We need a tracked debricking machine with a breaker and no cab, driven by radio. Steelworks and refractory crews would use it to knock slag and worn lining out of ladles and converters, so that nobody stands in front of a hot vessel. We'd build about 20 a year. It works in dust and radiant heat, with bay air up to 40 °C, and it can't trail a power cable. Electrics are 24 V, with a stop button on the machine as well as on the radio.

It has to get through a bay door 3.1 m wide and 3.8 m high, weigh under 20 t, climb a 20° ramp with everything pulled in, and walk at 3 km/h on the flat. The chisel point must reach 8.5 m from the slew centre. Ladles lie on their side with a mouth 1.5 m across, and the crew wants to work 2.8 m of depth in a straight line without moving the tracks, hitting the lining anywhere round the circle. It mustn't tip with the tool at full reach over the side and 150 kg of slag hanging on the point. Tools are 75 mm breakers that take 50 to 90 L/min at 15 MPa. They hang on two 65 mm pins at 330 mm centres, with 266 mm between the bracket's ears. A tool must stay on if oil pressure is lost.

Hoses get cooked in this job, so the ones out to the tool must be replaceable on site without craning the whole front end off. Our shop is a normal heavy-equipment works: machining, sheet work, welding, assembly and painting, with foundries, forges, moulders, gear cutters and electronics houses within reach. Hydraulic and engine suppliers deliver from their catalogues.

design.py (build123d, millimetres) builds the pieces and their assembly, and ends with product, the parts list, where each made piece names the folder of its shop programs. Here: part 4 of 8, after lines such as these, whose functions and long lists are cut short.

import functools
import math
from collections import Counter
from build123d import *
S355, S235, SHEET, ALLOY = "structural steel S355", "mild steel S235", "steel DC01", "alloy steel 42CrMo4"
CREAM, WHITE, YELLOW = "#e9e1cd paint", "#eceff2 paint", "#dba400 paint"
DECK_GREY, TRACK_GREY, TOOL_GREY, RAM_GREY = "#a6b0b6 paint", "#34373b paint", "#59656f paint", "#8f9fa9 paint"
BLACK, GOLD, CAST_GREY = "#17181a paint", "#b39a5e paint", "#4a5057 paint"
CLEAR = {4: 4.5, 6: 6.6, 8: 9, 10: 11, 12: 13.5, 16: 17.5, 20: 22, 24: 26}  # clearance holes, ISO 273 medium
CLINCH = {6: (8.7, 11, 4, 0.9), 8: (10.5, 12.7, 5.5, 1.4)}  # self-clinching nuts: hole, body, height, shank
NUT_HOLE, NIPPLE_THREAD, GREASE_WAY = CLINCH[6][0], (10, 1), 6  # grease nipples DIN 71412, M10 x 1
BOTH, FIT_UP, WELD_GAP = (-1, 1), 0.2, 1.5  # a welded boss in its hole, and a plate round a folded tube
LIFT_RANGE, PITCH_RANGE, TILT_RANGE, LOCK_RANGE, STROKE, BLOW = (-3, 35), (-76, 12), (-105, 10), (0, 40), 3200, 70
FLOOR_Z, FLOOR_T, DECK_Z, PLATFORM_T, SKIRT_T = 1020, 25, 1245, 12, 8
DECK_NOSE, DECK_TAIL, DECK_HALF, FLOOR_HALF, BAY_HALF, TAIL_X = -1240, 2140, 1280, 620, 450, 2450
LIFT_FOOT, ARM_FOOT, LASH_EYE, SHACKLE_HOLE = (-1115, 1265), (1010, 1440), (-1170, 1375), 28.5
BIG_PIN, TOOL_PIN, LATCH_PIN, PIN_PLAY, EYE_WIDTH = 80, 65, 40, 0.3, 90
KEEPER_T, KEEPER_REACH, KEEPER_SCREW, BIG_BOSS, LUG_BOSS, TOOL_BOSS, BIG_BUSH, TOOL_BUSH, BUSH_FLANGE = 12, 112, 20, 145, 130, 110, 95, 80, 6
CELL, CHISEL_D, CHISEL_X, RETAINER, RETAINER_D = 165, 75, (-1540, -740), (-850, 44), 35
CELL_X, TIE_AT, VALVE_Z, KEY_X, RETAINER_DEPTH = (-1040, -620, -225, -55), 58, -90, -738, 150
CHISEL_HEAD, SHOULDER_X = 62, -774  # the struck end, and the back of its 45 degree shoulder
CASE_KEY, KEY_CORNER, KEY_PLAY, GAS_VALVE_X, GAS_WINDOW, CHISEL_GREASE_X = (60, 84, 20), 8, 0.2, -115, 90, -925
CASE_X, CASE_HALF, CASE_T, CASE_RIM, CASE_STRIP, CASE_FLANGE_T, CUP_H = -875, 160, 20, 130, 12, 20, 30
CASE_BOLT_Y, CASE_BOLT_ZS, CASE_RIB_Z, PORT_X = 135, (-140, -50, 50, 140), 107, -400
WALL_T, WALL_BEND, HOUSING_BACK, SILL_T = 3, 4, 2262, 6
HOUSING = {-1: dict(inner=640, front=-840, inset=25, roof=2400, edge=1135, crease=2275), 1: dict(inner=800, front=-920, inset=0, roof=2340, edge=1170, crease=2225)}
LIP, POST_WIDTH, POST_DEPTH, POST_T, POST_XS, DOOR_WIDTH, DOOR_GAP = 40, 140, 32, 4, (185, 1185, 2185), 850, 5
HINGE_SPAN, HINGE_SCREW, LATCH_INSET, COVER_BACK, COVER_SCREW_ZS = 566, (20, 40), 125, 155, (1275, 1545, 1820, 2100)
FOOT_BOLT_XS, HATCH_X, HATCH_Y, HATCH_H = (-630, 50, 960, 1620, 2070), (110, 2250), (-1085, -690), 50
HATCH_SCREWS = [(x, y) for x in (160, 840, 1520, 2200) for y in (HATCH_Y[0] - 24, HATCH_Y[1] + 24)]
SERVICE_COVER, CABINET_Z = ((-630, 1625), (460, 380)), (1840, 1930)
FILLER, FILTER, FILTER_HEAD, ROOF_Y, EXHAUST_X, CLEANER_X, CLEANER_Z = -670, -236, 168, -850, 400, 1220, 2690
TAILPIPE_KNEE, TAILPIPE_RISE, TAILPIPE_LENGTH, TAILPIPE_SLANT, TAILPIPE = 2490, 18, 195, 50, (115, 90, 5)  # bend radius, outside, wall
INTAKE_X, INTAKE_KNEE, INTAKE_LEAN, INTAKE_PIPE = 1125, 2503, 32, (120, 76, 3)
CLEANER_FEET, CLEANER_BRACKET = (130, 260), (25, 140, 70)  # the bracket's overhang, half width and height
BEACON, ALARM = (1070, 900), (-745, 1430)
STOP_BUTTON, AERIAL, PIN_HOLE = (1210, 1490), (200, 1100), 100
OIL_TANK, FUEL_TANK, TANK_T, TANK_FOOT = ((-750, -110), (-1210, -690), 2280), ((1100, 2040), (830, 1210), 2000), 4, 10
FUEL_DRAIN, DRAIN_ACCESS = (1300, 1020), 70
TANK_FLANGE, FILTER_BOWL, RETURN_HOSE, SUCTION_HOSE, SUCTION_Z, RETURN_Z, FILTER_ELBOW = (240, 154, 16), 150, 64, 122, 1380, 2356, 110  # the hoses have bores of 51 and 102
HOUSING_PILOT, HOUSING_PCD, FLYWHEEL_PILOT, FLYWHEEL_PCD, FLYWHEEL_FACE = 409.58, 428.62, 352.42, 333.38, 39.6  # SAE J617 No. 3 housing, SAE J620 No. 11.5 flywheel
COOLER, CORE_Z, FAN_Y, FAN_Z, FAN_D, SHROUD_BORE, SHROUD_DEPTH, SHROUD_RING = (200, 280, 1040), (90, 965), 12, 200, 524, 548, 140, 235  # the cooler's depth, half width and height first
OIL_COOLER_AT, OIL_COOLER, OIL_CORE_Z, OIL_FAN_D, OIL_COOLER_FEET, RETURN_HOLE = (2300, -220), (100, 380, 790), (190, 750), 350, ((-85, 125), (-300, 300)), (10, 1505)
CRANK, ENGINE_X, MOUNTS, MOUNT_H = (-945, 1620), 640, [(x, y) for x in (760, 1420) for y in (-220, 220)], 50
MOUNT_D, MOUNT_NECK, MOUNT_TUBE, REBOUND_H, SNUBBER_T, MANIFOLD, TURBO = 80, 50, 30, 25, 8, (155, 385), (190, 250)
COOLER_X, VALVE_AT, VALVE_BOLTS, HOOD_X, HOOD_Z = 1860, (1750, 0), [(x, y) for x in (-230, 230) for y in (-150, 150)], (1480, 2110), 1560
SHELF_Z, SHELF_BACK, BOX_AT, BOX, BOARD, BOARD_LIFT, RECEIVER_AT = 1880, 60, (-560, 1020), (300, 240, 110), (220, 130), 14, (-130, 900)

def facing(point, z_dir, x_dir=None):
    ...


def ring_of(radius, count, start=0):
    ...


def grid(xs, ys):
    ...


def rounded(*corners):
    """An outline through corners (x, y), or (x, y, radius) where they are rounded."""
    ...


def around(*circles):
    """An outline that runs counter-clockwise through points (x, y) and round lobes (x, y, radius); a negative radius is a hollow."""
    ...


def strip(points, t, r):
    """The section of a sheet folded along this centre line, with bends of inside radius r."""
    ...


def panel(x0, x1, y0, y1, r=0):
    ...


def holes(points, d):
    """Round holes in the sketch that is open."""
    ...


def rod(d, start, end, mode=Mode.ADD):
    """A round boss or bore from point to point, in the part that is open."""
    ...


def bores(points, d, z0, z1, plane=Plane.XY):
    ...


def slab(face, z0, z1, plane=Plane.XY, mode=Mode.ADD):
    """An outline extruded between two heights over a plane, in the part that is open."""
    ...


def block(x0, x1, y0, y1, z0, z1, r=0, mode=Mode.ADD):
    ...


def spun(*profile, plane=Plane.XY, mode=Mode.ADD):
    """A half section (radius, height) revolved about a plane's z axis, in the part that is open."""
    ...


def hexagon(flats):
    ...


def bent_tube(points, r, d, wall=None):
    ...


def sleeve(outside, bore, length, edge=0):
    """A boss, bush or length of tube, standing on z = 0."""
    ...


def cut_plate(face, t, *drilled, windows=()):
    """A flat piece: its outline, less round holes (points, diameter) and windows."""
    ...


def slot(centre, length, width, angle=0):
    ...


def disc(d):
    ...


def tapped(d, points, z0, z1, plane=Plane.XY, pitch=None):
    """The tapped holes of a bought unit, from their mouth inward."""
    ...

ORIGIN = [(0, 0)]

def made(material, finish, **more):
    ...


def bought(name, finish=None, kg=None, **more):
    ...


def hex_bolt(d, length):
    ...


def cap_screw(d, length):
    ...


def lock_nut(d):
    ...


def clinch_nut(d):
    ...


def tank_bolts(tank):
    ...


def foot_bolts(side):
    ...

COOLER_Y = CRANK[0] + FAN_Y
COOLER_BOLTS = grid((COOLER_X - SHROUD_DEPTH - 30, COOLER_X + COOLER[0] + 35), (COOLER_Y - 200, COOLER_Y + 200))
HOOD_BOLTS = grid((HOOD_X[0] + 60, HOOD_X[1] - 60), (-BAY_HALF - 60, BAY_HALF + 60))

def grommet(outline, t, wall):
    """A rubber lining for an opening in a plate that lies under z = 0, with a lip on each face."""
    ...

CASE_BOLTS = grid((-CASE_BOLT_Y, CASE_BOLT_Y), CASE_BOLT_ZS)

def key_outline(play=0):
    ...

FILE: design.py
@made(S355, YELLOW)
def make_case_flange():
    return cut_plate(rounded((1, -185), (165, -185, 12), (165, 185, 12), (1, 185)), CASE_FLANGE_T, ([p for p in CASE_BOLTS if p[0] > 0], CLEAR[20]))


def case_rib(length):
    return cut_plate(rounded((0, 0), (0, 52), (25 - length, 18, 15), (-length, 0)), 14)


@made(S355, YELLOW)
def make_long_case_rib():
    return case_rib(235)


@made(S355, YELLOW)
def make_short_case_rib():
    return case_rib(118)


@made(S355, YELLOW)
def make_bolt_cup():
    return sleeve(76, CLEAR[24], CUP_H, 2)


@made(S355, YELLOW)
def make_case_key():
    """Lies half in the case's side and half in the front head, and takes feed force and recoil on its edges."""
    return cut_plate(key_outline(), CASE_KEY[2])


@made(S235, YELLOW)
def make_port_guard():
    with BuildPart() as part:
        with BuildSketch():
            add(strip([(PORT_X - 72, 1), (PORT_X - 72, 86), (PORT_X + 45, 86)], 6, 10))
        extrude(amount=42, both=True)
    return part.part


@bought("ISO4017 M24x300", "blackened steel")
def make_cross_bolt():
    return hex_bolt(24, 300)


@bought("ISO7040 M24", "blackened steel")
def make_cross_nut():
    return lock_nut(24)


@bought("ISO4017 M20x40", "blackened steel")
def make_case_bolt():
    return hex_bolt(20, 40)


CELL_NAME, TIES = "hydraulic percussion cylinder (breaker cell) for a 75 mm tool, 50 to 90 L/min, 15 MPa", grid((-TIE_AT, TIE_AT), (-TIE_AT, TIE_AT))
TOOL_BUSH_X, THRUST_BUSH_X, SEAL_CARRIER, PISTON_LENGTH = (CELL_X[0], -890), (-820, -750), (105, 48), 530


def cell_block(x0, x1, bottom, *bore):
    """One of the three blocks: rectangular, with its stepped bore (radius, x) and the tie bolts' holes."""
    with BuildPart() as part:
        slab(panel(-CELL / 2, CELL / 2, bottom, CELL / 2, 4), x0, x1, Plane.YZ)
        spun((0, bore[0][1]), *bore, (0, bore[-1][1]), plane=Plane.YZ, mode=Mode.SUBTRACT)
        bores(TIES, 24.2, max(x0, -690), x1, Plane.YZ)
    return part.part


RETAINERS = [(RETAINER[0], s * RETAINER[1]) for s in BOTH]


@bought(CELL_NAME, "#1d1d20 paint", 58, threads=tapped(12, [(RETAINER[0], 0)], CELL / 2, CELL / 2 - 24) + tapped(NIPPLE_THREAD[0], [(CHISEL_GREASE_X, 0)], CELL / 2, CELL / 2 - 10, pitch=NIPPLE_THREAD[1]))
def make_front_head():
    a, b = CELL_X[:2]
    with BuildPart() as part:
        add(cell_block(a, b, -CELL / 2, (50, a), (50, TOOL_BUSH_X[1]), (39, TOOL_BUSH_X[1]), (39, THRUST_BUSH_X[0]), (50, THRUST_BUSH_X[0]), (50, THRUST_BUSH_X[1]), (42, THRUST_BUSH_X[1]), (42, b)))
        bores(RETAINERS, RETAINER_D, CELL / 2, CELL / 2 - RETAINER_DEPTH)
        bores([(RETAINER[0], 0)], 12, CELL / 2, CELL / 2 - 24)
        bores([(CHISEL_GREASE_X, 0)], NIPPLE_THREAD[0], CELL / 2, CELL / 2 - 10)
        bores([(CHISEL_GREASE_X, 0)], GREASE_WAY, CELL / 2, 0)
        for s in BOTH:
            slab(key_outline(KEY_PLAY), s * (CELL / 2 - CASE_KEY[2] / 2 - 0.5), s * CELL, Plane.XZ, Mode.SUBTRACT)
    return part.part


@bought(CELL_NAME, "#1d1d20 paint", 78)
def make_cylinder_block():
    a, b = CELL_X[1:3]
    grooves = [corner for x in (a + 12, a + 32, a + 52) for corner in ((37.55, x), (43, x), (43, x + 10), (37.55, x + 10))]  # wiper, U-seal and buffer ring
    with BuildPart() as part:
        add(cell_block(a, b, -122, (37.55, a), *grooves, (37.55, a + 90), (46, a + 90), (46, a + 125), (41.05, a + 125), (41.05, b - 85), (46, b - 85), (46, b - SEAL_CARRIER[1]), (52.5, b - SEAL_CARRIER[1]), (52.5, b)))
        bores([(0, VALVE_Z)], 45, b - 95, b, Plane.YZ)
        for s in BOTH:
            rod(36, (PORT_X, s * 40, -122), (PORT_X, s * 40, -150))  # G1/2 ports
    return part.part


@bought(CELL_NAME, "#1d1d20 paint", 27)
def make_back_head():
    a, b = CELL_X[2:]
    with BuildPart() as part:
        add(cell_block(a, b, -CELL / 2, (48, a), (48, CHISEL_X[1] + PISTON_LENGTH + BLOW)))
        rod(22, (GAS_VALVE_X, 0, CELL / 2), (GAS_VALVE_X, 0, CELL / 2 + 18))  # gas valve
    return part.part


@bought(CELL_NAME, "steel", 20)
def make_breaker_piston():
    lands = [corner for z in (240, 265, 290, 315) for corner in ((41, z), (39, z), (39, z + 5), (41, z + 5))]
    with BuildPart() as part:
        spun((0, 0), (34, 0), (37.5, 6), (37.5, 215), (41, 215), *lands, (41, 370), (36.5, 370), (36.5, PISTON_LENGTH), (0, PISTON_LENGTH))
    return part.part


@bought(CELL_NAME, "blackened steel", 2.5)
def make_tie_bolt():
    with BuildPart() as part:
        rod(24, (0, 0, 0), (0, 0, -690 - CELL_X[3]))
        slab(hexagon(36), 0, 26)
    return part.part


@bought(CELL_NAME, "steel", 4)
def make_tool_bush():
    """A groove leads the grease round the chisel."""
    z = CHISEL_GREASE_X - TOOL_BUSH_X[0]
    with BuildPart() as part:
        add(sleeve(100, CHISEL_D, TOOL_BUSH_X[1] - TOOL_BUSH_X[0]))
        bores(ORIGIN, CHISEL_D + 4, z - 5, z + 5)
        rod(GREASE_WAY, (0, 0, z), (0, CHISEL_D, z), Mode.SUBTRACT)
    return part.part


@bought(CELL_NAME, "steel", 2.1)
def make_thrust_bush():
    """The chisel's shoulder seats in its cone, which passes the feed force to the front head."""
    length, neck = THRUST_BUSH_X[1] - THRUST_BUSH_X[0], CHISEL_HEAD / 2 + 0.5
    cone = lambda r: (r, SHOULDER_X - THRUST_BUSH_X[0] - r + CHISEL_HEAD / 2)
    with BuildPart() as part:
        spun((CHISEL_D / 2, 0), (50, 0), (50, length), (neck, length), cone(neck), cone(CHISEL_D / 2))
    return part.part


@bought(CELL_NAME, "bronze", 1.6)
def make_seal_carrier():
    grooves = [corner for z in (36, 21, 6) for corner in ((36.55, z + 7), (41, z + 7), (41, z), (36.55, z))]  # one gas seal, two step seals
    with BuildPart() as part:
        spun((36.55, 0), (SEAL_CARRIER[0] / 2, 0), (SEAL_CARRIER[0] / 2, SEAL_CARRIER[1]), (36.55, SEAL_CARRIER[1]), *grooves)
    return part.part

@bought(CELL_NAME, "steel", 0.7)
def make_breaker_valve():
    with BuildPart() as part:
        spun((12, 0), (22.5, 0), (22.5, 25), (19, 25), (19, 42), (22.5, 42), (22.5, 95), (0, 95), (0, 80), (12, 80))
    return part.part


CHISEL_FLAT = (RETAINER[0] - 28 - CHISEL_X[1], RETAINER[0] + 50 - CHISEL_X[1], RETAINER[1] - 18)


@bought("pyramid point 75 x 800 for a hydraulic breaker, 42CrMo4 hardened to 48 HRC", "blackened steel", 25)
def make_chisel():
    """Hangs from its struck end. The retaining pins lie clear in two flats, and only keep it from falling out."""
    r, head, length, shoulder = (CHISEL_D - PIN_PLAY) / 2, CHISEL_HEAD / 2, CHISEL_X[1] - CHISEL_X[0], SHOULDER_X - CHISEL_X[1]
    with BuildPart() as part:
        spun((0, 0), (head - 2, 0), (head, -2), (head, shoulder), (r, shoulder - r + head), (r, -length), (0, -length))
        for s in BOTH:
            block(-r, r, s * CHISEL_FLAT[2], s * (r + 1), *CHISEL_FLAT[:2], mode=Mode.SUBTRACT)
        for k in range(4):
            slab(rounded((4, -length), (r + 1, -length), (r + 1, 125 - length)), -r, r, Plane.XZ.rotated((0, 0, 90 * k)), Mode.SUBTRACT)
    return part.part


@made(S355, BLACK)
def make_retainer_cover():
    return cut_plate(panel(-22, 22, -64, 64, 8), KEEPER_T, (ORIGIN, CLEAR[12]))


@bought("ISO4017 M12x30", "blackened steel")
def make_retainer_bolt():
    return hex_bolt(12, 30)


@made(ALLOY, "steel")
def make_retaining_pin():
    """Tapped for a puller."""
    length = RETAINER_DEPTH - 0.5
    with BuildPart() as part:
        with BuildSketch():
            Circle((RETAINER_D - PIN_PLAY) / 2)
        extrude(amount=length)
        chamfer(part.edges().filter_by(GeomType.CIRCLE), 2)
        bores(ORIGIN, 10, length, length - 15)
    return part.part


# ================================================================ housings

POST_FOOT, DOOR_T, HATCH_T, SHELF_T = DECK_Z + SILL_T, 3, 4, 4
HINGE_SCREWS = [(HINGE_SCREW[0], s * HINGE_SCREW[1]) for s in BOTH]
TWIN_SCREWS, LATCH_SCREWS, CLEANER_BOLTS = [(-74, 0), (74, 0)], [(-74, 0), (74, 0)], grid(CLEANER_FEET, (-110, 110))
INTAKE = (INTAKE_X, ROOF_Y - (CLEANER_Z - INTAKE_KNEE) * math.tan(math.radians(INTAKE_LEAN)))
COOLER_BACK, COOLER_TOP, DUCT_GAP, GROMMET_WALL = COOLER_X + COOLER[0], DECK_Z + COOLER[2], 8, 5
SEAL_WIDTH, SEAL_SQUEEZE, SEAL_GRIP, DUCT_INSET = 17, 3, 12, 9
SERVICE_SCREWS = grid((-SERVICE_COVER[1][0] / 2 + 25, SERVICE_COVER[1][0] / 2 - 25), (-SERVICE_COVER[1][1] / 2 + 25, 0, SERVICE_COVER[1][1] / 2 - 25))
CABINET_SCREWS, HANDLE_AT, HANDLE_SCREWS = grid((830, 1150), (1960, 2300)), (1225, 2050), [(0, -48), (0, 48)]
BOX_FEET = grid((-BOX[0] / 2 + 40, BOX[0] / 2 - 40), (-BOX[1] / 2 - 14, BOX[1] / 2 + 14))
WIDE_WINDOW, WINDOWS = (560, 220), {-1: (380, 1385), 1: (480, 1385)}  # hoses and cables leave here
LOUVRES, DOOR_STOP_Z = grid(range(170, 1451, 320), range(1560, 2243, 22)), 260  # cooling air leaves here
ALARM_SCREWS, STOP_SCREWS = ([(u, z + d) for d, _ in TWIN_SCREWS] for u, z in (ALARM, STOP_BUTTON))


def window(size, grow=0):
    x, y = size[0] / 2 + grow, size[1] / 2 + grow
    return panel(-x, x, -y, y, 30 + grow)


def post_top(side):
    return HOUSING[side]["crease"] - LIP - POST_T


def door_middle(side):
    return (POST_FOOT + post_top(side)) / 2


def front_post_x(side):
    return HOUSING[side]["front"] + HOUSING[side]["inset"] + WALL_T + POST_WIDTH / 2


def housing_line(side, inset):
    """The three corners from the inner wall over the roof and the chamfer to the lip, this far inside the skin."""
    h = HOUSING[side]
    slope = math.atan2(h["roof"] - h["crease"], DECK_HALF - h["edge"])
    line = [(h["inner"] + inset, h["roof"] - inset), (h["edge"] - inset * math.tan(slope / 2), h["roof"] - inset), (DECK_HALF - inset, h["crease"] - inset * math.tan(math.pi / 4 - slope / 2))]
    return [(side * y, z) for y, z in line]


def chamfer_face(side, x):
    """The middle of the roof's chamfer, with z out of it."""
    _, a, b = (Vector(x, *p) for p in housing_line(side, 0))
    return facing((a + b) / 2, tuple(Vector(side, 0, 0).cross(b - a).normalized()))


def cover_screw_xs(side):
    return front_post_x(side) - 45, COVER_BACK - 18


def housing_shell(side):
    h, t = HOUSING[side], WALL_T
    foot = [(side * (h["inner"] - 50), DECK_Z + t / 2), (side * (h["inner"] + t / 2), DECK_Z + t / 2)]
    with BuildPart() as part:
        with BuildSketch(Plane.YZ.offset(h["front"])):
            add(strip([*foot, *housing_line(side, t / 2), (side * (DECK_HALF - t / 2), h["crease"] - LIP)], t, WALL_BEND))
        extrude(amount=HOUSING_BACK - h["front"])
        bores([p for p in foot_bolts(side) if abs(p[1]) < h["inner"]], CLEAR[10], DECK_Z, DECK_Z + t)
        for x in cover_screw_xs(side):
            bores(ORIGIN, NUT_HOLE, 1, -t - 1, Plane(chamfer_face(side, x)))
        slab(window(WIDE_WINDOW).moved(Pos(*WINDOWS[side])), -side * h["inner"], -side * (h["inner"] + t), Plane.XZ, Mode.SUBTRACT)
    return part.part


@made(SHEET, WHITE)
def make_near_shell():
    h = HOUSING[-1]
    roof, wall = (h["roof"] - WALL_T, h["roof"]), (h["inner"], h["inner"] + WALL_T, Plane.XZ)
    with BuildPart() as part:
        add(housing_shell(-1))
        bores([(FILLER, ROOF_Y)], 130, *roof)
        bores([(FILTER, ROOF_Y)], FILTER_HEAD + 8, *roof)
        block(HATCH_X[0] + 60, HATCH_X[1] - 60, HATCH_Y[0] + 10, HATCH_Y[1] - 10, *roof, 30, Mode.SUBTRACT)
        bores(HATCH_SCREWS, NUT_HOLE, *roof)
        bores(ALARM_SCREWS, NUT_HOLE, *wall)
        add([Solid.extrude(slot(p, 300, 11).moved(Location(Plane.XZ.offset(h["inner"]))), (0, -WALL_T, 0)) for p in LOUVRES], mode=Mode.SUBTRACT)
        bores([ALARM], 18, *wall)
        bores([RETURN_HOLE], RETURN_HOSE + 2 * GROMMET_WALL, *wall)
    return part.part


@made(SHEET, WHITE)
def make_far_shell():
    h, (x, z), (width, height) = HOUSING[1], *SERVICE_COVER
    roof, wall = (h["roof"] - WALL_T, h["roof"]), (-h["inner"], -h["inner"] - WALL_T, Plane.XZ)
    with BuildPart() as part:
        add(housing_shell(1))
        bores([(x + d, y) for x, y in (BEACON, AERIAL) for d, _ in TWIN_SCREWS], NUT_HOLE, *roof)
        bores([BEACON, AERIAL], 18, *roof)
        bores([ARM_FOOT], PIN_HOLE, *wall)  # the arm's foot pin is drawn out through here and the door
        slab(panel(x - width / 2 + 50, x + width / 2 - 50, z - height / 2 + 50, z + height / 2 - 50, 20), *wall, Mode.SUBTRACT)
        bores([(x + dx, z + dz) for dx, dz in SERVICE_SCREWS], NUT_HOLE, *wall)
    return part.part


def end_wall(side, *drilled, windows=()):
    top, outer = housing_line(side, WALL_T), side * (DECK_HALF - WALL_T)
    outline = rounded((top[0][0], DECK_Z + 10), *[(*p, WALL_BEND) for p in top], (outer, DECK_Z), (top[0][0] + side * 10, DECK_Z))
    return cut_plate(outline, WALL_T, *drilled, windows=windows)


@made(SHEET, WHITE)
def make_near_front_wall():
    return end_wall(-1)


@made(SHEET, WHITE)
def make_near_rear_wall():
    return end_wall(-1, windows=[slot((COOLER_Y + y, z), 170, 34) for y, z in grid((-178, 0, 178), range(DECK_Z + 40, COOLER_TOP - 30, 40))])


def duct_section(t, *sides):
    y, top = COOLER[1] - DUCT_INSET, COOLER_TOP - DUCT_INSET
    near, far = ([(COOLER_Y + s * y, DECK_Z), (COOLER_Y + s * y, top)] if s in sides else [(COOLER_Y, top)] for s in BOTH)
    return strip([*near, *far[::-1]], t, WALL_BEND + 4 - (t - WALL_T) / 2)


def duct_half(side):
    """The cooler draws only outside air, from the rear wall's vents. The halves meet in a seam along the top."""
    with BuildPart() as part:
        with BuildSketch(Plane.YZ.offset(COOLER_BACK + DUCT_GAP)):
            add(duct_section(WALL_T, side))
        extrude(amount=HOUSING_BACK - 2 * WALL_T - COOLER_BACK - DUCT_GAP)
    return part.part


@made(SHEET, WHITE)
def make_inner_duct():
    return duct_half(1)


@made(SHEET, WHITE)
def make_outer_duct():
    return duct_half(-1)


@bought("clip-on edge seal for 3 mm sheet, EPDM foam, 2.6 m", "black rubber", material="foam", grams=350)
def make_duct_seal():
    with BuildPart() as part:
        slab(duct_section(SEAL_WIDTH, *BOTH), COOLER_BACK - SEAL_SQUEEZE, COOLER_BACK + DUCT_GAP + SEAL_GRIP, Plane.YZ)
        slab(duct_section(WALL_T, *BOTH), COOLER_BACK + DUCT_GAP, COOLER_BACK + DUCT_GAP + SEAL_GRIP, Plane.YZ, Mode.SUBTRACT)
    return part.part


@bought(f"rubber grommet {RETURN_HOSE} for 3 mm sheet", "black rubber", material="rubber", grams=18)
def make_return_grommet():
    return grommet(lambda grow: disc(RETURN_HOSE + 2 * (GROMMET_WALL + grow)), WALL_T, GROMMET_WALL)


@bought(f"rubber grommet {INTAKE_PIPE[1]} for 4 mm sheet", "black rubber", material="rubber", grams=22)
def make_hatch_grommet():
    return grommet(lambda grow: disc(INTAKE_PIPE[1] + 2 * (GROMMET_WALL + grow)), HATCH_T, GROMMET_WALL)


@bought(f"rubber blanking grommet {PIN_HOLE} for 3 mm sheet", "black rubber", material="rubber", grams=55)
def make_wall_plug():
    with BuildPart() as part:
        add(grommet(lambda grow: disc(PIN_HOLE + 2 * grow), WALL_T, GROMMET_WALL))
        slab(disc(PIN_HOLE), 0, 3)
    return part.part


@made(SHEET, WHITE)
def make_far_front_wall():
    return end_wall(1, (CABINET_SCREWS, NUT_HOLE), windows=[panel(860, 1120, 1975, 2285, 20), panel(1190, 1255, 1980, 2120, 10)])


@made(SHEET, WHITE)
def make_far_rear_wall():
    return end_wall(1, (STOP_SCREWS, NUT_HOLE), ([STOP_BUTTON], 23))


def sill(side):
    h = HOUSING[side]
    return cut_plate(panel(h["front"] + h["inset"] + WALL_T, HOUSING_BACK - 2 * WALL_T, side * (DECK_HALF - 62), side * DECK_HALF), SILL_T, ([p for p in foot_bolts(side) if abs(p[1]) > h["inner"]], CLEAR[10]))


@made(S235, WHITE)
def make_near_sill():
    return sill(-1)


@made(S235, WHITE)
def make_far_sill():
    return sill(1)


def header(side):
    """Lies on the posts, under the shell's lip."""
    return cut_plate(panel(front_post_x(side) - POST_WIDTH / 2, HOUSING_BACK - 2 * WALL_T, side * (DECK_HALF - POST_DEPTH), side * DECK_HALF), POST_T)


@made(SHEET, WHITE)
def make_near_header():
    return header(-1)


@made(SHEET, WHITE)
def make_far_header():
    return header(1)


def post(side, cover_x=None, hinge_edge=0):
    """A channel with its face on y = 0; it may carry the cover's screws and a door's hinges."""
    x, y = POST_WIDTH / 2 - POST_T / 2, -side * POST_T / 2
    with BuildPart() as part:
        with BuildSketch():
            add(strip([(-x, -side * POST_DEPTH), (-x, y), (x, y), (x, -side * POST_DEPTH)], POST_T, WALL_BEND))
        extrude(amount=post_top(side) - POST_FOOT)
        if cover_x is not None:
            bores([(cover_x, z - POST_FOOT) for z in COVER_SCREW_ZS], NUT_HOLE, -POST_T, POST_T, Plane.XZ)
        if hinge_edge:
            x = hinge_edge * (POST_WIDTH / 2 + DOOR_GAP / 2 - HINGE_SCREW[0])
            bores([(x, door_middle(side) - POST_FOOT + s * HINGE_SPAN / 2 + dz) for s in BOTH for _, dz in HINGE_SCREWS], NUT_HOLE, -POST_T, POST_T, Plane.XZ)
    return part.part


@made(SHEET, WHITE)
def make_near_front_post():
    return post(-1, cover_screw_xs(-1)[0] - front_post_x(-1))


@made(SHEET, WHITE)
def make_near_hinge_post():
    return post(-1, cover_screw_xs(-1)[1] - POST_XS[0], 1)


@made(SHEET, WHITE)
def make_near_latch_post():
    return post(-1)


@made(SHEET, WHITE)
def make_near_rear_post():
    return post(-1, hinge_edge=-1)


@made(SHEET, WHITE)
def make_far_front_post():
    return post(1, cover_screw_xs(1)[0] - front_post_x(1))


@made(SHEET, WHITE)
def make_far_hinge_post():
    return post(1, cover_screw_xs(1)[1] - POST_XS[0], 1)


@made(SHEET, WHITE)
def make_far_latch_post():
    return post(1)


@made(SHEET, WHITE)
def make_far_rear_post():
    return post(1, hinge_edge=-1)


def side_cover(side):
    """Screwed over the front bay, and folded over the chamfer."""
    _, edge, crease = housing_line(side, -WALL_T / 2)
    with BuildPart() as part:
        with BuildSketch(Plane.YZ.offset(HOUSING[side]["front"] + 2)):
            add(strip([(crease[0], DECK_Z + 5), crease, tuple(Vector(edge) * 0.95 + Vector(crease) * 0.05)[:2]], WALL_T, WALL_BEND + WALL_T))
        extrude(amount=COVER_BACK - HOUSING[side]["front"] - 2)
        bores(grid(cover_screw_xs(side), COVER_SCREW_ZS), CLEAR[6], -side * DECK_HALF, -side * (DECK_HALF + WALL_T), Plane.XZ)
        for x in cover_screw_xs(side):
            bores(ORIGIN, CLEAR[6], -1, WALL_T + 1, Plane(chamfer_face(side, x)))
    return part.part


@made(SHEET, WHITE)
def make_near_cover():
    return side_cover(-1)


@made(SHEET, WHITE)
def make_far_cover():
    return side_cover(1)


def door(side):
    """A tray with its face on z = 0 and its hinges on x = 0."""
    half, t, corner = (post_top(side) - POST_FOOT) / 2 - DOOR_GAP, DOOR_T, DOOR_T + WALL_BEND + 3
    tray = lambda a, b: strip([(a + t / 2, -POST_DEPTH), (a + t / 2, -t / 2), (b - t / 2, -t / 2), (b - t / 2, -POST_DEPTH)], t, WALL_BEND)
    with BuildPart() as part:
        slab(tray(0, DOOR_WIDTH), corner - half, half - corner, Plane.XZ)
        slab(tray(-half, half), corner, DOOR_WIDTH - corner, Plane.YZ)
        bores([(x - DOOR_GAP / 2, s * HINGE_SPAN / 2 + y) for s in BOTH for x, y in HINGE_SCREWS], NUT_HOLE, 0, -t)
        block(DOOR_WIDTH - LATCH_INSET - 63, DOOR_WIDTH - LATCH_INSET + 63, -50, 50, -t, 0, 10, Mode.SUBTRACT)
        bores([(DOOR_WIDTH - LATCH_INSET + x, y) for x, y in LATCH_SCREWS], CLEAR[6], 0, -t)
    return part.part


@made(SHEET, WHITE)
def make_near_door():
    return door(-1)


@made(SHEET, WHITE)
def make_far_door():
    return door(1)


def doors(side):
    edge = POST_WIDTH / 2 + DOOR_GAP
    return [facing((x, side * DECK_HALF, door_middle(side)), (0, side, 0), (run, 0, 0)) for x, run in ((POST_XS[0] + edge, 1), (POST_XS[2] - edge, -1))]


HINGE, LATCH = "stainless butt hinge 120 x 65", "flush quarter-turn latch with lock and detent"
KNUCKLE, TONGUE_Z, TONGUE_T = 8, POST_DEPTH + 1, 5


def hinge_leaf(sign, spans):
    with BuildPart() as part:
        block(sign * 8, sign * 33, -60, 60, 0, 4, 4)
        for y0, y1 in spans:
            block(0, sign * 12, y0, y1, 1, 4)
            rod(15, (0, y0, KNUCKLE), (0, y1, KNUCKLE))
        rod(7.9 if sign < 0 else 8, (0, -60, KNUCKLE), (0, 60, KNUCKLE), Mode.ADD if sign < 0 else Mode.SUBTRACT)
        bores([(sign * x, y) for x, y in HINGE_SCREWS], CLEAR[6], 0, 4)
    return part.part


@bought(HINGE, "#6d7175 paint", 0.15)
def make_post_leaf():
    return hinge_leaf(-1, ((-60, -30), (30, 60)))


@bought(HINGE, "#6d7175 paint", 0.15)
def make_door_leaf():
    return hinge_leaf(1, ((-29.8, 29.8),))


@bought(LATCH, "#101012 paint", 0.6, threads=tapped(6, LATCH_SCREWS, 0, 8))
def make_door_latch():
    with BuildPart() as part:
        block(-86, 86, -67, 67, 0, 9, 18)
        block(-62, 62, -49, 49, -30, 0, 10)
        block(-56, 56, -43, 43, -16, 9, 8, Mode.SUBTRACT)
        block(-50, 20, -36, 36, -16, 4, 6)  # paddle
        rod(24, (-15, 0, 4), (-15, 0, 8))  # lock barrel
        bores(LATCH_SCREWS, 6, 0, 8)
        bores(ORIGIN, 16, -30, -18)
    return part.part


@bought(LATCH, "zinc steel", 0.02, threads=tapped(6, ORIGIN, -TONGUE_Z - TONGUE_T, -22))
def make_latch_spindle():
    with BuildPart() as part:
        rod(15.9, (0, 0, -18), (0, 0, -TONGUE_Z))
        block(-5, 5, -5, 5, -TONGUE_Z - TONGUE_T, -TONGUE_Z)
        bores(ORIGIN, 6, -TONGUE_Z - TONGUE_T, -22)
    return part.part


@made(S235, "zinc steel")
def make_latch_tongue():
    return cut_plate(slot((75, 0), 180, 30), TONGUE_T, windows=[panel(-5.1, 5.1, -5.1, 5.1)])


@bought("ISO7093 M6", "zinc steel", 0.003)
def make_tongue_washer():
    return sleeve(18, 6.4, 1.6)


@bought("ISO4762 M6x12")
def make_panel_screw():
    return cap_screw(6, 12)


@bought("ISO4762 M6x10")
def make_latch_screw():
    return cap_screw(6, 10)


@bought("ISO4762 M6x12")
def make_door_screw():
    return cap_screw(6, 12)


@bought("ISO4017 M6x12")
def make_cover_bolt():
    return hex_bolt(6, 12)


@bought("CLINCH M6")
def make_clinch_nut():
    return clinch_nut(6)


@bought("self-clinching nut M8", "zinc steel", 0.004, threads=tapped(8, ORIGIN, CLINCH[8][2], -CLINCH[8][3]))
def make_roof_nut():
    return clinch_nut(8)


@bought("rubber edge grommet for 3 mm sheet", "black rubber", material="rubber", grams=110)
def make_wide_grommet():
    return grommet(functools.partial(window, WIDE_WINDOW), WALL_T, 5)


@made(SHEET, WHITE)
def make_door_stop():
    """Behind a latch post; both doors shut against it."""
    return cut_plate(panel(-POST_WIDTH / 2 - 20, POST_WIDTH / 2 + 20, -70, 70, 8), POST_T)


@bought("ISO4017 M10x20")
def make_foot_bolt():
    return hex_bolt(10, 20)


@made(SHEET, WHITE)
def make_roof_hatch():
    (a, b), t, top = HATCH_Y, HATCH_T, (HATCH_H - HATCH_T, HATCH_H)
    with BuildPart() as part:
        with BuildSketch(Plane.YZ.offset(HATCH_X[0])):
            add(strip([(a - 40, t / 2), (a, t / 2), (a, HATCH_H - t / 2), (b, HATCH_H - t / 2), (b, t / 2), (b + 40, t / 2)], t, WALL_BEND))
        extrude(amount=HATCH_X[1] - HATCH_X[0])
        bores(HATCH_SCREWS, CLEAR[6], 0, t)
        slab(slot((EXHAUST_X, ROOF_Y - 8), TAILPIPE[1] + 46, TAILPIPE[1] + 30, 90), *top, mode=Mode.SUBTRACT)  # the tailpipe rocks with the engine
        bores([INTAKE], INTAKE_PIPE[1] + 2 * GROMMET_WALL, *top)
    return part.part


@made(SHEET, WHITE)
def make_cleaner_bracket():
    (overhang, half, height), t = CLEANER_BRACKET, HATCH_T
    with BuildPart() as part:
        with BuildSketch(Plane.YZ.offset(CLEANER_FEET[0] - overhang)):
            add(strip([(-half, 0), (-half, height - t / 2), (half, height - t / 2), (half, 0)], t, WALL_BEND))
        extrude(amount=CLEANER_FEET[1] - CLEANER_FEET[0] + 3 * overhang)
        bores(CLEANER_BOLTS, CLINCH[8][0], height - t, height)
    return part.part


@made(SHEET, WHITE)
def make_hatch_end():
    a, b, top = HATCH_Y[0] + HATCH_T / 2, HATCH_Y[1] - HATCH_T / 2, HATCH_H - HATCH_T
    return cut_plate(rounded((a, 0), (b, 0), (b, top, WALL_BEND), (a, top, WALL_BEND)), HATCH_T)


@made(S235, WHITE)
def make_hatch_eye():
    return cut_plate(around((-36, 0), (36, 0), (0, 42, 30)), 8, ([(0, 42)], 28))


@made(SHEET, WHITE)
def make_service_cover():
    width, height = SERVICE_COVER[1]
    return cut_plate(panel(-width / 2, width / 2, -height / 2, height / 2, 10), WALL_T, (SERVICE_SCREWS, CLEAR[6]))


@made(SHEET, WHITE)
def make_cabinet_cover():
    top = housing_line(1, 8)
    outline = rounded((top[0][0], CABINET_Z[1] + 4), *[(*p, 6) for p in top], (top[2][0], CABINET_Z[1] + 4))
    return cut_plate(outline, WALL_T, (CABINET_SCREWS, CLEAR[6]), ([(HANDLE_AT[0] + x, HANDLE_AT[1] + y) for x, y in HANDLE_SCREWS], NUT_HOLE))


@bought("cabinet handle 120", "black plastic", material="PA6", grams=45)
def make_cabinet_handle():
    with BuildPart() as part:
        block(-15, 15, -62, 62, 0, 5, 10)
        block(-10, 10, -38, 38, 5, 20, 6)
        bores(HANDLE_SCREWS, CLEAR[6], 0, 5)
    return part.part


@made(SHEET, WHITE)
def make_front_band():
    return cut_plate(panel(HOUSING[1]["inner"] - WALL_T, DECK_HALF, *CABINET_Z), WALL_T)


@made(SHEET, WHITE)
def make_side_band():
    return cut_plate(panel(HOUSING[1]["front"], SHELF_BACK, *CABINET_Z), WALL_T)


@made(SHEET, WHITE)
def make_cabinet_shelf():
    screws = [(BOX_AT[0] + x, BOX_AT[1] + y) for x, y in BOX_FEET] + [(RECEIVER_AT[0] + x, RECEIVER_AT[1] + y) for x, y in RECEIVER_FEET]
    return cut_plate(panel(HOUSING[1]["front"] + WALL_T, SHELF_BACK, HOUSING[1]["inner"] + WALL_T, DECK_HALF - POST_DEPTH), SHELF_T, (screws, NUT_HOLE))


@made(SHEET, DECK_GREY)
def make_valve_hood():
    y, t, top = BAY_HALF + 25, HATCH_T, HOOD_Z - DECK_Z
    with BuildPart() as part:
        with BuildSketch(Plane.YZ.offset(HOOD_X[0])):
            add(strip([(-y - 60, t / 2), (-y, t / 2), (-y, top - 110), (110 - y, top), (y - 110, top), (y, top - 110), (y, t / 2), (y + 60, t / 2)], t, WALL_BEND))
        extrude(amount=HOOD_X[1] - HOOD_X[0])
        bores(HOOD_BOLTS, CLEAR[10], 0, t)
    return part.part


# ================================================================ tanks and power pack

TANK_Z, NECK_D, OIL_NECK, FUEL_NECK, LID_T = DECK_Z + TANK_FOOT, 120, (FILLER, ROOF_Y), (1900, 1110), 6
FUEL_PORTS, NECK_TOP, OIL_LIP, SPIGOT_LENGTH, OIL_THREAD = [(980, 1330), (1040, 1900)], 2450, 100, 22, (18, 1.5)
OIL_GAUGE, FUEL_GAUGE, GAUGE_H, OIL_SENDER, SENDER_LENGTH = grid([-1150], (1950, 2204)), grid([1160], (1340, 1940)), 28, (-750, 1850), 60
OIL_PORTS = [(-1180, 1286), *[(-725, z) for z in (1330, 1375, 1420, 1660)]]  # the drain plug, and the case drains of travel, slew, roll and pump
SUCTION, FLANGE_BOLTS, FILTER_Z = (CRANK[0], SUCTION_Z), ring_of(103, 6, 30), OIL_TANK[2] + LID_T + TANK_FLANGE[2]


def tank_shell(tank, *ports, front=True):
    """Bottom and back in one piece, with the front if the brake can reach; the ports are in the wall that faces the middle of the housing."""
    (x0, x1), (y0, y1), top = tank
    t, x = TANK_T / 2, x1 if x1 < 0 else x0 + TANK_T
    with BuildPart() as part:
        slab(strip([(x0 + t, top if front else TANK_Z + OIL_LIP), (x0 + t, TANK_Z + t), (x1 - t, TANK_Z + t), (x1 - t, top)], TANK_T, 6), -y1, -y0, Plane.XZ)
        for points, d in ports:
            bores(points, d, x - TANK_T, x, Plane.YZ)
    return part.part


def tank_side(tank):
    (x0, x1), _, top = tank
    return cut_plate(rounded((x0 + TANK_T, top), (x0 + TANK_T, TANK_Z + TANK_T, 6), (x1 - TANK_T, TANK_Z + TANK_T, 6), (x1 - TANK_T, top)), TANK_T)


def tank_foot(tank):
    bolts = [(x, 0) for x, _ in tank_bolts(tank)[::2]]
    return cut_plate(panel(bolts[0][0] - 22, bolts[1][0] + 22, -35, 35, 8), TANK_FOOT, (bolts, CLEAR[12]))


@made(S235, WHITE)
def make_oil_tank_shell():
    return tank_shell(OIL_TANK, (OIL_PORTS + OIL_GAUGE + [OIL_SENDER], OIL_THREAD[0] + 1), ([SUCTION], TANK_FLANGE[1] + 10), front=False)


@made(S235, WHITE)
def make_oil_tank_front():
    return cut_plate(panel(*OIL_TANK[1], TANK_Z + OIL_LIP, OIL_TANK[2]), TANK_T)


@made(S235, WHITE)
def make_oil_tank_side():
    return tank_side(OIL_TANK)


@made(S235, WHITE)
def make_oil_tank_lid():
    return cut_plate(panel(*OIL_TANK[0], *OIL_TANK[1]), LID_T, ([OIL_NECK], NECK_D - 12), ([(FILTER, ROOF_Y)], TANK_FLANGE[1] + 10))


@made(S235, WHITE)
def make_tank_flange():
    """Welded on inside and outside, so that its threads stay dry; the tank is cleaned through it."""
    outside, bore, t = TANK_FLANGE
    return cut_plate(disc(outside), t, (ORIGIN, bore), (FLANGE_BOLTS, 10))


@made(S235, WHITE)
def make_oil_tank_foot():
    return tank_foot(OIL_TANK)


@made(S235, WHITE)
def make_oil_neck():
    return sleeve(NECK_D, NECK_D - 12, NECK_TOP - OIL_TANK[2] - LID_T)


def spigot():
    """A port M18 x 1.5 to ISO 9974, for a hose's stud end, a gauge, a sender or a drain plug."""
    return sleeve(32, OIL_THREAD[0], SPIGOT_LENGTH, 1)


@made(S235, WHITE)
def make_oil_spigot():
    return spigot()


def port_stud(start=0):
    return [{**t, "male": True} for t in tapped(OIL_THREAD[0], ORIGIN, start, start - 12, pitch=OIL_THREAD[1])]


@bought("screw plug DIN 910 M18 x 1.5, magnetic, with sealing ring", "zinc steel", 0.05, threads=port_stud())
def make_drain_plug():
    with BuildPart() as part:
        spun((0, -12), (OIL_THREAD[0] / 2, -12), (OIL_THREAD[0] / 2, 0), (11.5, 0), (11.5, 4), (0, 4))
        slab(hexagon(17), 4, 12)
    return part.part


def sight_gauge(ports):
    """From one of its two ports along y."""
    span = math.dist(*ports)
    with BuildPart() as part:
        block(-20, 20, -22, span + 22, 0, GAUGE_H, 8)
        block(-8, 8, 25, span - 25, GAUGE_H - 4, GAUGE_H, 6, Mode.SUBTRACT)  # window
        bores([(0, 0), (0, span)], OIL_THREAD[0] + 1, 0, GAUGE_H)
    return part.part


@bought("oil sight gauge with thermometer, 254 centres", "aluminium", material="aluminium", grams=380)
def make_oil_gauge():
    return sight_gauge(OIL_GAUGE)


@bought("armoured diesel sight gauge, 600 centres", "aluminium", material="aluminium", grams=800)
def make_fuel_gauge():
    return sight_gauge(FUEL_GAUGE)


@bought("hollow screw M18 x 1.5 with two sealing rings", "zinc steel", 0.08, threads=port_stud(-GAUGE_H))
def make_gauge_screw():
    with BuildPart() as part:
        slab(hexagon(24), 0, 8)
        rod(OIL_THREAD[0], (0, 0, 0), (0, 0, -GAUGE_H - 12))
        bores(ORIGIN, 8, -GAUGE_H - 12, -8)
        bores([(0, -GAUGE_H / 2)], 5, -OIL_THREAD[0], OIL_THREAD[0], Plane.XZ)
    return part.part


@bought("low level and temperature sender for oil, 5 V, M18 x 1.5, with plug", "brass", 0.12, threads=port_stud())
def make_oil_sender():
    with BuildPart() as part:
        spun((0, -70), (6, -70), (6, -12), (OIL_THREAD[0] / 2, -12), (OIL_THREAD[0] / 2, 0), (11, 0), (11, SENDER_LENGTH), (0, SENDER_LENGTH))
        slab(hexagon(27), 0, 12)
    return part.part


@made(S235, BLACK)
def make_fuel_tank_shell():
    """Water is let off through its floor, from under the deck."""
    with BuildPart() as part:
        add(tank_shell(FUEL_TANK, (FUEL_PORTS + FUEL_GAUGE, OIL_THREAD[0] + 1)))
        bores([FUEL_DRAIN], OIL_THREAD[0] + 1, TANK_Z, TANK_Z + TANK_T)
    return part.part


@made(S235, BLACK)
def make_fuel_tank_side():
    return tank_side(FUEL_TANK)


@made(S235, BLACK)
def make_fuel_tank_lid():
    return cut_plate(panel(*FUEL_TANK[0], *FUEL_TANK[1]), LID_T, ([FUEL_NECK], NECK_D - 12))


@made(S235, BLACK)
def make_fuel_tank_foot():
    return tank_foot(FUEL_TANK)


@made(S235, BLACK)
def make_fuel_neck():
    return sleeve(NECK_D, NECK_D - 12, 50)


@made(S235, BLACK, folder="oil_spigot")
def make_fuel_spigot():
    return spigot()


def neck_cap(*outside):
    """Sits on a neck's rim at z = 0, and is clamped round it."""
    with BuildPart() as part:
        spun((0, 0), (NECK_D / 2, 0), (NECK_D / 2, -25), *outside)
    return part.part


@bought("breather filler cap with band clamp, 120", "chrome", 1.2)
def make_filler_cap():
    return neck_cap((68, -25), (68, 5), (102, 5), (102, 40, 25), (50, 62, 60), (0, 62))


def tank_unit(depth, *outside):
    """Hangs into the tank through a flange, and seals on it with an O-ring."""
    with BuildPart() as part:
        spun((0, -depth), (FILTER_BOWL / 2, -depth, 12), (FILTER_BOWL / 2, 0), (TANK_FLANGE[0] / 2, 0), (TANK_FLANGE[0] / 2, 16), *outside)
        bores(FLANGE_BOLTS, CLEAR[10], 0, 16)
    return part.part


@bought("tank-top return filter with its own bowl, 630 L/min, 10 micron, 1 MPa, bypass 0.25 MPa, inlet elbow SAE 2", "aluminium", 13)
def make_return_filter():
    """The element comes out under the cover, above the roof."""
    r, top, x, z = FILTER_HEAD / 2, 2540 - FILTER_Z, RETURN_HOLE[0] - FILTER, RETURN_Z - FILTER_Z
    with BuildPart() as part:
        add(tank_unit(560, (r, 16), (r, top - 18), (r - 2, top - 17), (r, top - 16), (r, top, 4), (18, top), (18, top + 32), (0, top + 32)))
        add([Solid.extrude(hexagon(13).moved(Pos(*p, top)), (0, 0, 8)) for p in ring_of(r - 14, 6)])
        add(bent_tube([(0, 0, z), (x, 0, z), (x, 0, z - FILTER_ELBOW)], 80, RETURN_HOSE + 6))
    return part.part


STRAINER_MOUTH = 76


@bought("tank-wall suction strainer 100 micron with shut-off valve, 600 L/min, port SAE 4", CAST_GREY, 12)
def make_suction_strainer():
    with BuildPart() as part:
        add(tank_unit(260, (80, 16), (80, STRAINER_MOUTH), (0, STRAINER_MOUTH)))
        rod(20, (0, 0, 50), (-110, 0, 50))
        block(-118, -110, -12, 130, 38, 62, 3)  # lever
    return part.part


@bought("ISO4017 M10x30")
def make_flange_bolt():
    return hex_bolt(10, 30)


@bought("vented fuel cap with breather filter and band clamp, 120", "black plastic", 0.4)
def make_fuel_cap():
    return neck_cap((70, -25), (70, 22, 8), (0, 22))


@bought("ISO4017 M12x25")
def make_tank_bolt():
    return hex_bolt(12, 25)


DIESEL = "four-cylinder turbo diesel 110 kW at 2200 rpm, SAE 3, with electronic governor on CAN, starter, alternator, belt cover, suction fan, fan guard, steel intake duct, manifold shield and lagged silencer"

PUMP_BOLTS, FLYWHEEL_BOLTS, FOOT_Z = ring_of(HOUSING_PCD / 2, 12, 15), ring_of(FLYWHEEL_PCD / 2, 8, 22.5), DECK_Z + MOUNT_H - CRANK[1]
SILENCER_Z, STUB_Z, STUB_D, STUB_DEPTH, BELLOWS_Z, BELLOWS, HOSE_GRIP = 2130, 2340, 95, 70, 2265, 120, 30


@bought(DIESEL, "#2f3a44 paint", 440, threads=tapped(10, PUMP_BOLTS, 0, 24, Plane.YZ) + tapped(10, FLYWHEEL_BOLTS, FLYWHEEL_FACE, FLYWHEEL_FACE + 20, Plane.YZ))
def make_engine():
    """From the flywheel housing's face, along the crankshaft."""
    with BuildPart() as part:
        spun((0, FLYWHEEL_FACE), (FLYWHEEL_PILOT / 2, FLYWHEEL_FACE), (FLYWHEEL_PILOT / 2, 30), (HOUSING_PILOT / 2, 30), (HOUSING_PILOT / 2, 0), (235, 0), (235, 90), (190, 150), (0, 150), plane=Plane.YZ)
        slab(rounded((-120, -320, 25), (120, -320, 25), (130, -130), (170, -110), (170, 60), (130, 140), (130, 330), (-130, 330), (-130, 140), (-170, 60), (-170, -110), (-130, -130)), 150, 880, Plane.YZ)
        block(160, 860, -120, 120, 330, 450, 15)  # head
        block(180, 840, -85, 85, 450, 520, 30)  # valve cover
        block(220, 800, -190, -120, 350, 420, 20)  # intake manifold
        rod(70, (200, *MANIFOLD), (820, *MANIFOLD))  # exhaust manifold
        rod(170, (400, *TURBO), (480, *TURBO))  # turbocharger
        rod(50, (440, MANIFOLD[0] + 5, TURBO[1]), (440, MANIFOLD[0] + 5, MANIFOLD[1]))
        rod(150, (520, *TURBO), (590, *TURBO))
        rod(70, (480, *TURBO), (660, *TURBO))
        rod(115, (150, -215, 20), (420, -215, 20))  # starter
        rod(150, (700, -195, 170), (900, -195, 170))  # alternator
        rod(95, (560, -205, -120), (560, -205, 60))  # oil filter
        slab(around((0, 0, 100), (FAN_Y, FAN_Z, 85), (-195, 170, 60)), 880, 955, Plane.YZ)  # cover over the belt and its pulleys
        rod(130, (880, FAN_Y, FAN_Z), (1000, FAN_Y, FAN_Z))  # water pump
        for x, y in MOUNTS:
            x, s = x - ENGINE_X, math.copysign(1, y)
            block(x - 45, x + 45, s * 100, y + s * 38, FOOT_Z, FOOT_Z + 20, 8)
            block(x - 45, x + 45, s * 100, s * 165, FOOT_Z, -100)
        bores([(x - ENGINE_X, y) for x, y in MOUNTS], CLEAR[16], FOOT_Z, FOOT_Z + 20)
        bores(PUMP_BOLTS, 10, 0, 24, Plane.YZ)
        bores(FLYWHEEL_BOLTS, 10, FLYWHEEL_FACE, FLYWHEEL_FACE + 20, Plane.YZ)
    return part.part


@bought(DIESEL, "black plastic", 4)
def make_engine_fan():
    with BuildPart() as part:
        rod(150, (0, 0, 0), (0, 0, 70))
        add([Solid.extrude(rounded((60, -30), (FAN_D / 2, -55, 20), (FAN_D / 2, 55, 20), (60, 30)), (0, 0, 5)).moved(Rot(0, 0, 360 * k / 7) * Pos(0, 0, 35) * Rot(30, 0, 0)) for k in range(7)])
    return part.part


@bought(DIESEL, "zinc steel", 2.5)
def make_fan_guard():
    """Wire rings with gaps of 8 mm; it stands 8 mm before the cooler's shroud."""
    with BuildPart() as part:
        with BuildSketch():
            for r in range(SHROUD_BORE // 2 + 6, 65, -11):
                Circle(r)
                Circle(r - 3, mode=Mode.SUBTRACT)
            with PolarLocations(0, 4, angular_range=180):
                Rectangle(SHROUD_BORE + 8, 5)
            holes(ORIGIN, 130)
        extrude(amount=4)
    return part.part


@bought(DIESEL, "stainless steel", 22)
def make_silencer():
    y, z, x = ROOF_Y - CRANK[0], SILENCER_Z - CRANK[1], EXHAUST_X - ENGINE_X
    with BuildPart() as part:
        spun((0, -400), (125, -400, 20), (125, 130, 20), (0, 130), plane=Plane(origin=(0, y, z), z_dir=(1, 0, 0)))
        add(bent_tube([(120, y, z), (200, 155, z), (200, 155, 420)], 40, 60))
        rod(STUB_D, (x, y, z), (x, y, STUB_Z - CRANK[1]))
        rod(TAILPIPE[1], (x, y, STUB_Z - STUB_DEPTH - CRANK[1]), (x, y, STUB_Z - CRANK[1]), Mode.SUBTRACT)
    return part.part


@bought(f"stepped exhaust band clamp {STUB_D} / {TAILPIPE[1]} with two M10 bolts", "stainless steel", 0.45)
def make_exhaust_clamp():
    """Grips the silencer's stub below its step and the tailpipe above it."""
    stub, pipe, band, half = STUB_D / 2, TAILPIPE[1] / 2, 2, 38
    with BuildPart() as part:
        spun((stub, -half), (stub + band, -half), (stub + band, band), (pipe + band, 3 * band), (pipe + band, half), (pipe, half), (pipe, 2 * band), (stub, 0))
        block(-12, 12, -stub - 26, -stub - 1, -half, half)
        for s in BOTH:
            rod(10, (-12, -stub - 14, s * half / 2), (30, -stub - 14, s * half / 2))
            for x in (-19, 12):
                slab(hexagon(16).moved(Pos(-stub - 14, s * half / 2)), x, x + 7, Plane.YZ)
    return part.part


@bought(DIESEL, "stainless steel", 1.2)
def make_manifold_shield():
    """Stands off the exhaust manifold, between it and the intake duct."""
    y, z = MANIFOLD
    with BuildPart() as part:
        slab(rounded((120, z - 46), (y + 50, z - 46, 20), (y + 50, z + 50, 20), (120, z + 50)), 240, 836, Plane.YZ)
        slab(rounded((120, z - 45), (y + 49, z - 45, 19), (y + 49, z + 49, 19), (120, z + 49)), 240, 835, Plane.YZ, Mode.SUBTRACT)
        bores([(440, y + 5)], 60, z - 50, z)
    return part.part


@bought(DIESEL, "stainless steel", 5)
def make_intake_duct():
    turbo, top, level = (660, *TURBO), (INTAKE[0] - ENGINE_X, INTAKE[1] - CRANK[0]), 565
    return bent_tube([turbo, (920, *turbo[1:]), (920, turbo[1], level), (*top, level), (*top, BELLOWS_Z + HOSE_GRIP - CRANK[1])], 75, INTAKE_PIPE[1], 4)


@bought(f"hump hose {INTAKE_PIPE[1]} x {BELLOWS}, EPDM, with a worm-drive clamp on each end", "black rubber", material="rubber EPDM", grams=380)
def make_hump_hose():
    """Takes up the engine's movement between its duct and the pipe in the roof."""
    r, middle = INTAKE_PIPE[1] / 2, BELLOWS / 2
    half = [(r, middle - 12), (r, 0), (r + 5, 0), (r + 5, 8), (r + 7, 8), (r + 7, 22), (r + 5, 22), (r + 5, middle - 18)]
    with BuildPart() as part:
        spun((r + 10, middle), *half, (r + 20, middle, 8), *[(x, BELLOWS - z) for x, z in half[::-1]])
        for z in (15, BELLOWS - 15):
            block(-14, 14, -r - 17, -r - 5, z - 7, z + 7, 3)  # the clamp's worm
    return part.part


@bought(f"load rubber {MOUNT_D} x {MOUNT_H + 2} of a two-piece engine mount, 250 kg", "black rubber", material="rubber", grams=280)
def make_engine_mount():
    """Its neck lines the platform's hole, so that no steel joins the engine to the deck. Both rubbers are drawn as fitted, each 2 mm shorter than free."""
    bore, neck, r = MOUNT_TUBE / 2, MOUNT_NECK / 2, MOUNT_D / 2
    with BuildPart() as part:
        spun((bore, -PLATFORM_T), (neck, -PLATFORM_T), (neck, 0), (r, 0, 3), (r, MOUNT_H, 3), (bore, MOUNT_H))
    return part.part


@bought(f"rebound rubber {MOUNT_D} x {REBOUND_H + 2} of a two-piece engine mount", "black rubber", material="rubber", grams=130)
def make_rebound_rubber():
    return sleeve(MOUNT_D, MOUNT_TUBE, REBOUND_H, 3)


@made(S355, "zinc steel")
def make_mount_tube():
    """Takes the bolt's whole preload between the engine's foot and the washer, and sets the rubbers' squeeze."""
    return sleeve(MOUNT_TUBE, 18, MOUNT_H + PLATFORM_T + REBOUND_H)


@made(S355, "zinc steel")
def make_mount_washer():
    return sleeve(MOUNT_D, CLEAR[16], SNUBBER_T)


@bought("ISO4017 M16x140")
def make_mount_bolt():
    return hex_bolt(16, 140)


@bought("ISO7040 M16")
def make_mount_nut():
    return lock_nut(16)


def spline(play):
    """SAE J744 D: 13 teeth of 8/16 pitch."""
    root, tip, pitch = 19 + play, 22.2 + play, 360 / 13  # with straight flanks
    return rounded(*[tuple(Vector(r, 0).rotate(Axis.Z, pitch * (k + f)))[:2] for k in range(13) for r, f in ((root, -0.32), (tip, -0.16), (tip, 0.16), (root, 0.32))])


COUPLING_T, PUMP_FLANGE_T, PUMP_NOSE = 12, 22, -18


@bought("elastic flywheel coupling SAE 11.5, 800 N m, hub splined SAE D", "black plastic", 6)
def make_pump_coupling():
    with BuildPart() as part:
        r, face = (FLYWHEEL_PILOT - 0.1) / 2, FLYWHEEL_FACE - COUPLING_T
        spun((0, PUMP_NOSE + 3), (50, PUMP_NOSE + 3), (50, 10), (130, 10), (140, face), (r, face), (r, FLYWHEEL_FACE - 1), (r - 1, FLYWHEEL_FACE), (0, FLYWHEEL_FACE))
        slab(spline(0.06), PUMP_NOSE, FLYWHEEL_FACE, mode=Mode.SUBTRACT)
        bores(FLYWHEEL_BOLTS, CLEAR[10], face, FLYWHEEL_FACE)
    return part.part


@bought("ISO4017 M10x25")
def make_flywheel_bolt():
    return hex_bolt(10, 25)


@bought("twin variable piston pump 2 x 112 cm3, 35 MPa, load sensing with power limiter, with pilot gear pump and SAE 3 flange", CAST_GREY, 136)
def make_main_pump():
    """Its shaft, the coupling and the flywheel are drawn standing."""
    pilot, suction = (HOUSING_PILOT - 0.1) / 2, SUCTION_Z - CRANK[1]
    with BuildPart() as part:
        spun((0, PUMP_NOSE), (60, PUMP_NOSE), (60, 5), (pilot - 1, 5), (pilot, 4), (pilot, 0), (232, 0), (232, -PUMP_FLANGE_T), (110, -PUMP_FLANGE_T), (110, -70), (0, -70), plane=Plane.YZ)
        slab(spline(0), PUMP_NOSE, FLYWHEEL_FACE - 3, Plane.YZ)
        for x in (-230, -470):
            slab(panel(-115, 115, -115, 115, 45), x, x + 165, Plane.YZ)
            block(x + 15, x + 150, -50, 50, 115, 190, 10)  # regulator
        block(-305, -230, -125, 135, -135, 125, 10)  # port block
        block(-330, -205, -72, 72, suction - 72, -135, 25)  # suction elbow, SAE 4
        rod(110, (-470, 0, 0), (-570, 0, 0))  # pilot pump
        bores(PUMP_BOLTS, CLEAR[10], 0, -PUMP_FLANGE_T, Plane.YZ)
    return part.part


@bought("cooler pack for water and charge air, 0.47 m2 of core, with a fan shroud over all of it", "aluminium", 85)
def make_cooler_pack():
    (depth, half, top), (low, high), fan = COOLER, CORE_Z, CRANK[1] + FAN_Z - DECK_Z
    bolts = [(x - COOLER_X, y - COOLER_Y) for x, y in COOLER_BOLTS]
    with BuildPart() as part:
        block(0, depth, -half, half, 0, top)
        for x, y in bolts[:2]:
            block(x - 25, depth + 60, y - 30, y + 30, 0, 10)
        slab(panel(-half, half, low - 4, high + 4, 20), -SHROUD_DEPTH, 0, Plane.YZ)  # fan shroud
        rod(SHROUD_BORE + 8, (-SHROUD_RING, 0, fan), (-SHROUD_DEPTH, 0, fan))
        slab(panel(4 - half, half - 4, low, high, 16), 4 - SHROUD_DEPTH, 0, Plane.YZ, Mode.SUBTRACT)
        bores([(0, fan)], SHROUD_BORE, -SHROUD_RING, 0, Plane.YZ)
        block(depth - 12, depth, 12 - half, half - 12, low, high, mode=Mode.SUBTRACT)  # the cores, drawn without their fins
        bores(bolts, CLEAR[12], 0, 10)
    return part.part


FAN_BOX = (50, OIL_COOLER[1] + 40, 300)


@bought("oil cooler, 0.41 m2 of core, 500 L/min with bypass, ports SAE 2, with two guarded fans 24 V 250 W, relay and thermostat", "aluminium", 58)
def make_oil_cooler():
    """Stands on the counterweight, and draws outside air from behind."""
    (depth, half, top), (low, high), r = OIL_COOLER, OIL_CORE_Z, OIL_FAN_D / 2
    (front, back), ys = OIL_COOLER_FEET
    rings = [corner for x in range(60, int(r) - 12, 12) for corner in ((x, -60), (x, -55), (x + 8, -55), (x + 8, -60))]
    with BuildPart() as part:
        block(0, depth, -half, half, 70, top)
        block(depth - 8, depth, 12 - half, half - 12, low, high, mode=Mode.SUBTRACT)  # the core, drawn without its fins
        for s, y in zip(BOTH, ys):
            block(front - 20, back + 20, y - 30, y + 30, 0, TANK_FOOT)
            block(0, depth, y - 30, y + 30, 0, 70)
            spun((0, 0), (0, -110), (50, -110, 10), (50, -60), *rings, (r, -60), (r, 0), plane=Plane((0, s * half / 2, (low + high) / 2), z_dir=(1, 0, 0)))
        block(FAN_BOX[0] - 40, FAN_BOX[0] + 40, half, FAN_BOX[1], FAN_BOX[2] - 50, FAN_BOX[2] + 50, 6)  # relay and thermostat
        bores(grid(*OIL_COOLER_FEET), CLEAR[12], 0, TANK_FOOT)
    return part.part


VALVE_SECTIONS, VALVE_TOP, SOLENOID_AMPS = range(-200, 201, 50), 250, 0.7
DECK_HOSE_Z, BOOM_HOSE_Z, PITCH_HOSE_Z, LIFT_HOSE_Y = 1420, 1450, 1490, -165


@bought("main valve, nine sections, load sensing, with 24 V proportional pilot solenoids and pilot shut-off", CAST_GREY, 200)
def make_main_valve():
    with BuildPart() as part:
        block(-255, 255, -175, 175, 0, 20, 10)
        block(-230, 230, -115, 115, 20, 60)
        for x in VALVE_SECTIONS:
            block(x - 23, x + 23, -115, 115, 60, VALVE_TOP, 4)
            rod(40, (x, -185, 170), (x, 185, 170))  # spool caps
            rod(30, (x, -215, 170), (x, 215, 170))  # solenoids
        block(223, 305, -115, 115, 20, VALVE_TOP, 4)  # inlet section with the relief valves and the pilot shut-off
        block(226, 302, 37, 113, VALVE_TOP, VALVE_TOP + 118, 12)  # return elbow, SAE 2
        block(-200, 200, 205, 235, 205, VALVE_TOP + 10, 6)  # junction box of the solenoids
        block(-20, 20, 115, 205, 215, 235)
        bores(VALVE_BOLTS, CLEAR[16], 0, 20)
    return part.part


@bought("ISO4017 M10x40")
def make_pump_bolt():
    return hex_bolt(10, 40)


@bought("ISO4017 M16x45")
def make_valve_bolt():
    return hex_bolt(16, 45)


HATCH_TOP = HOUSING[-1]["roof"] + HATCH_H
TAILPIPE_WAY, TAILPIPE_SEAM, INTAKE_WAY = Vector(0, -1, 0).rotate(Axis.X, -TAILPIPE_RISE), 120, Vector(0, 0, -1).rotate(Axis.X, -INTAKE_LEAN)
TAILPIPE_LINE = [(0, 0, STUB_Z - STUB_DEPTH - TAILPIPE_KNEE), (0, 0, 0), tuple(TAILPIPE_WAY * TAILPIPE_SEAM)]
ELBOW_AT, ELBOW_MOUTH = Vector(INTAKE_X - CLEANER_X, 0, 0), 88
INTAKE_LINE = [tuple(ELBOW_AT + INTAKE_WAY * (ELBOW_MOUTH - HOSE_GRIP)), *[(ELBOW_AT.X, INTAKE[1] - ROOF_Y, z - CLEANER_Z) for z in (INTAKE_KNEE, BELLOWS_Z + BELLOWS - HOSE_GRIP)]]
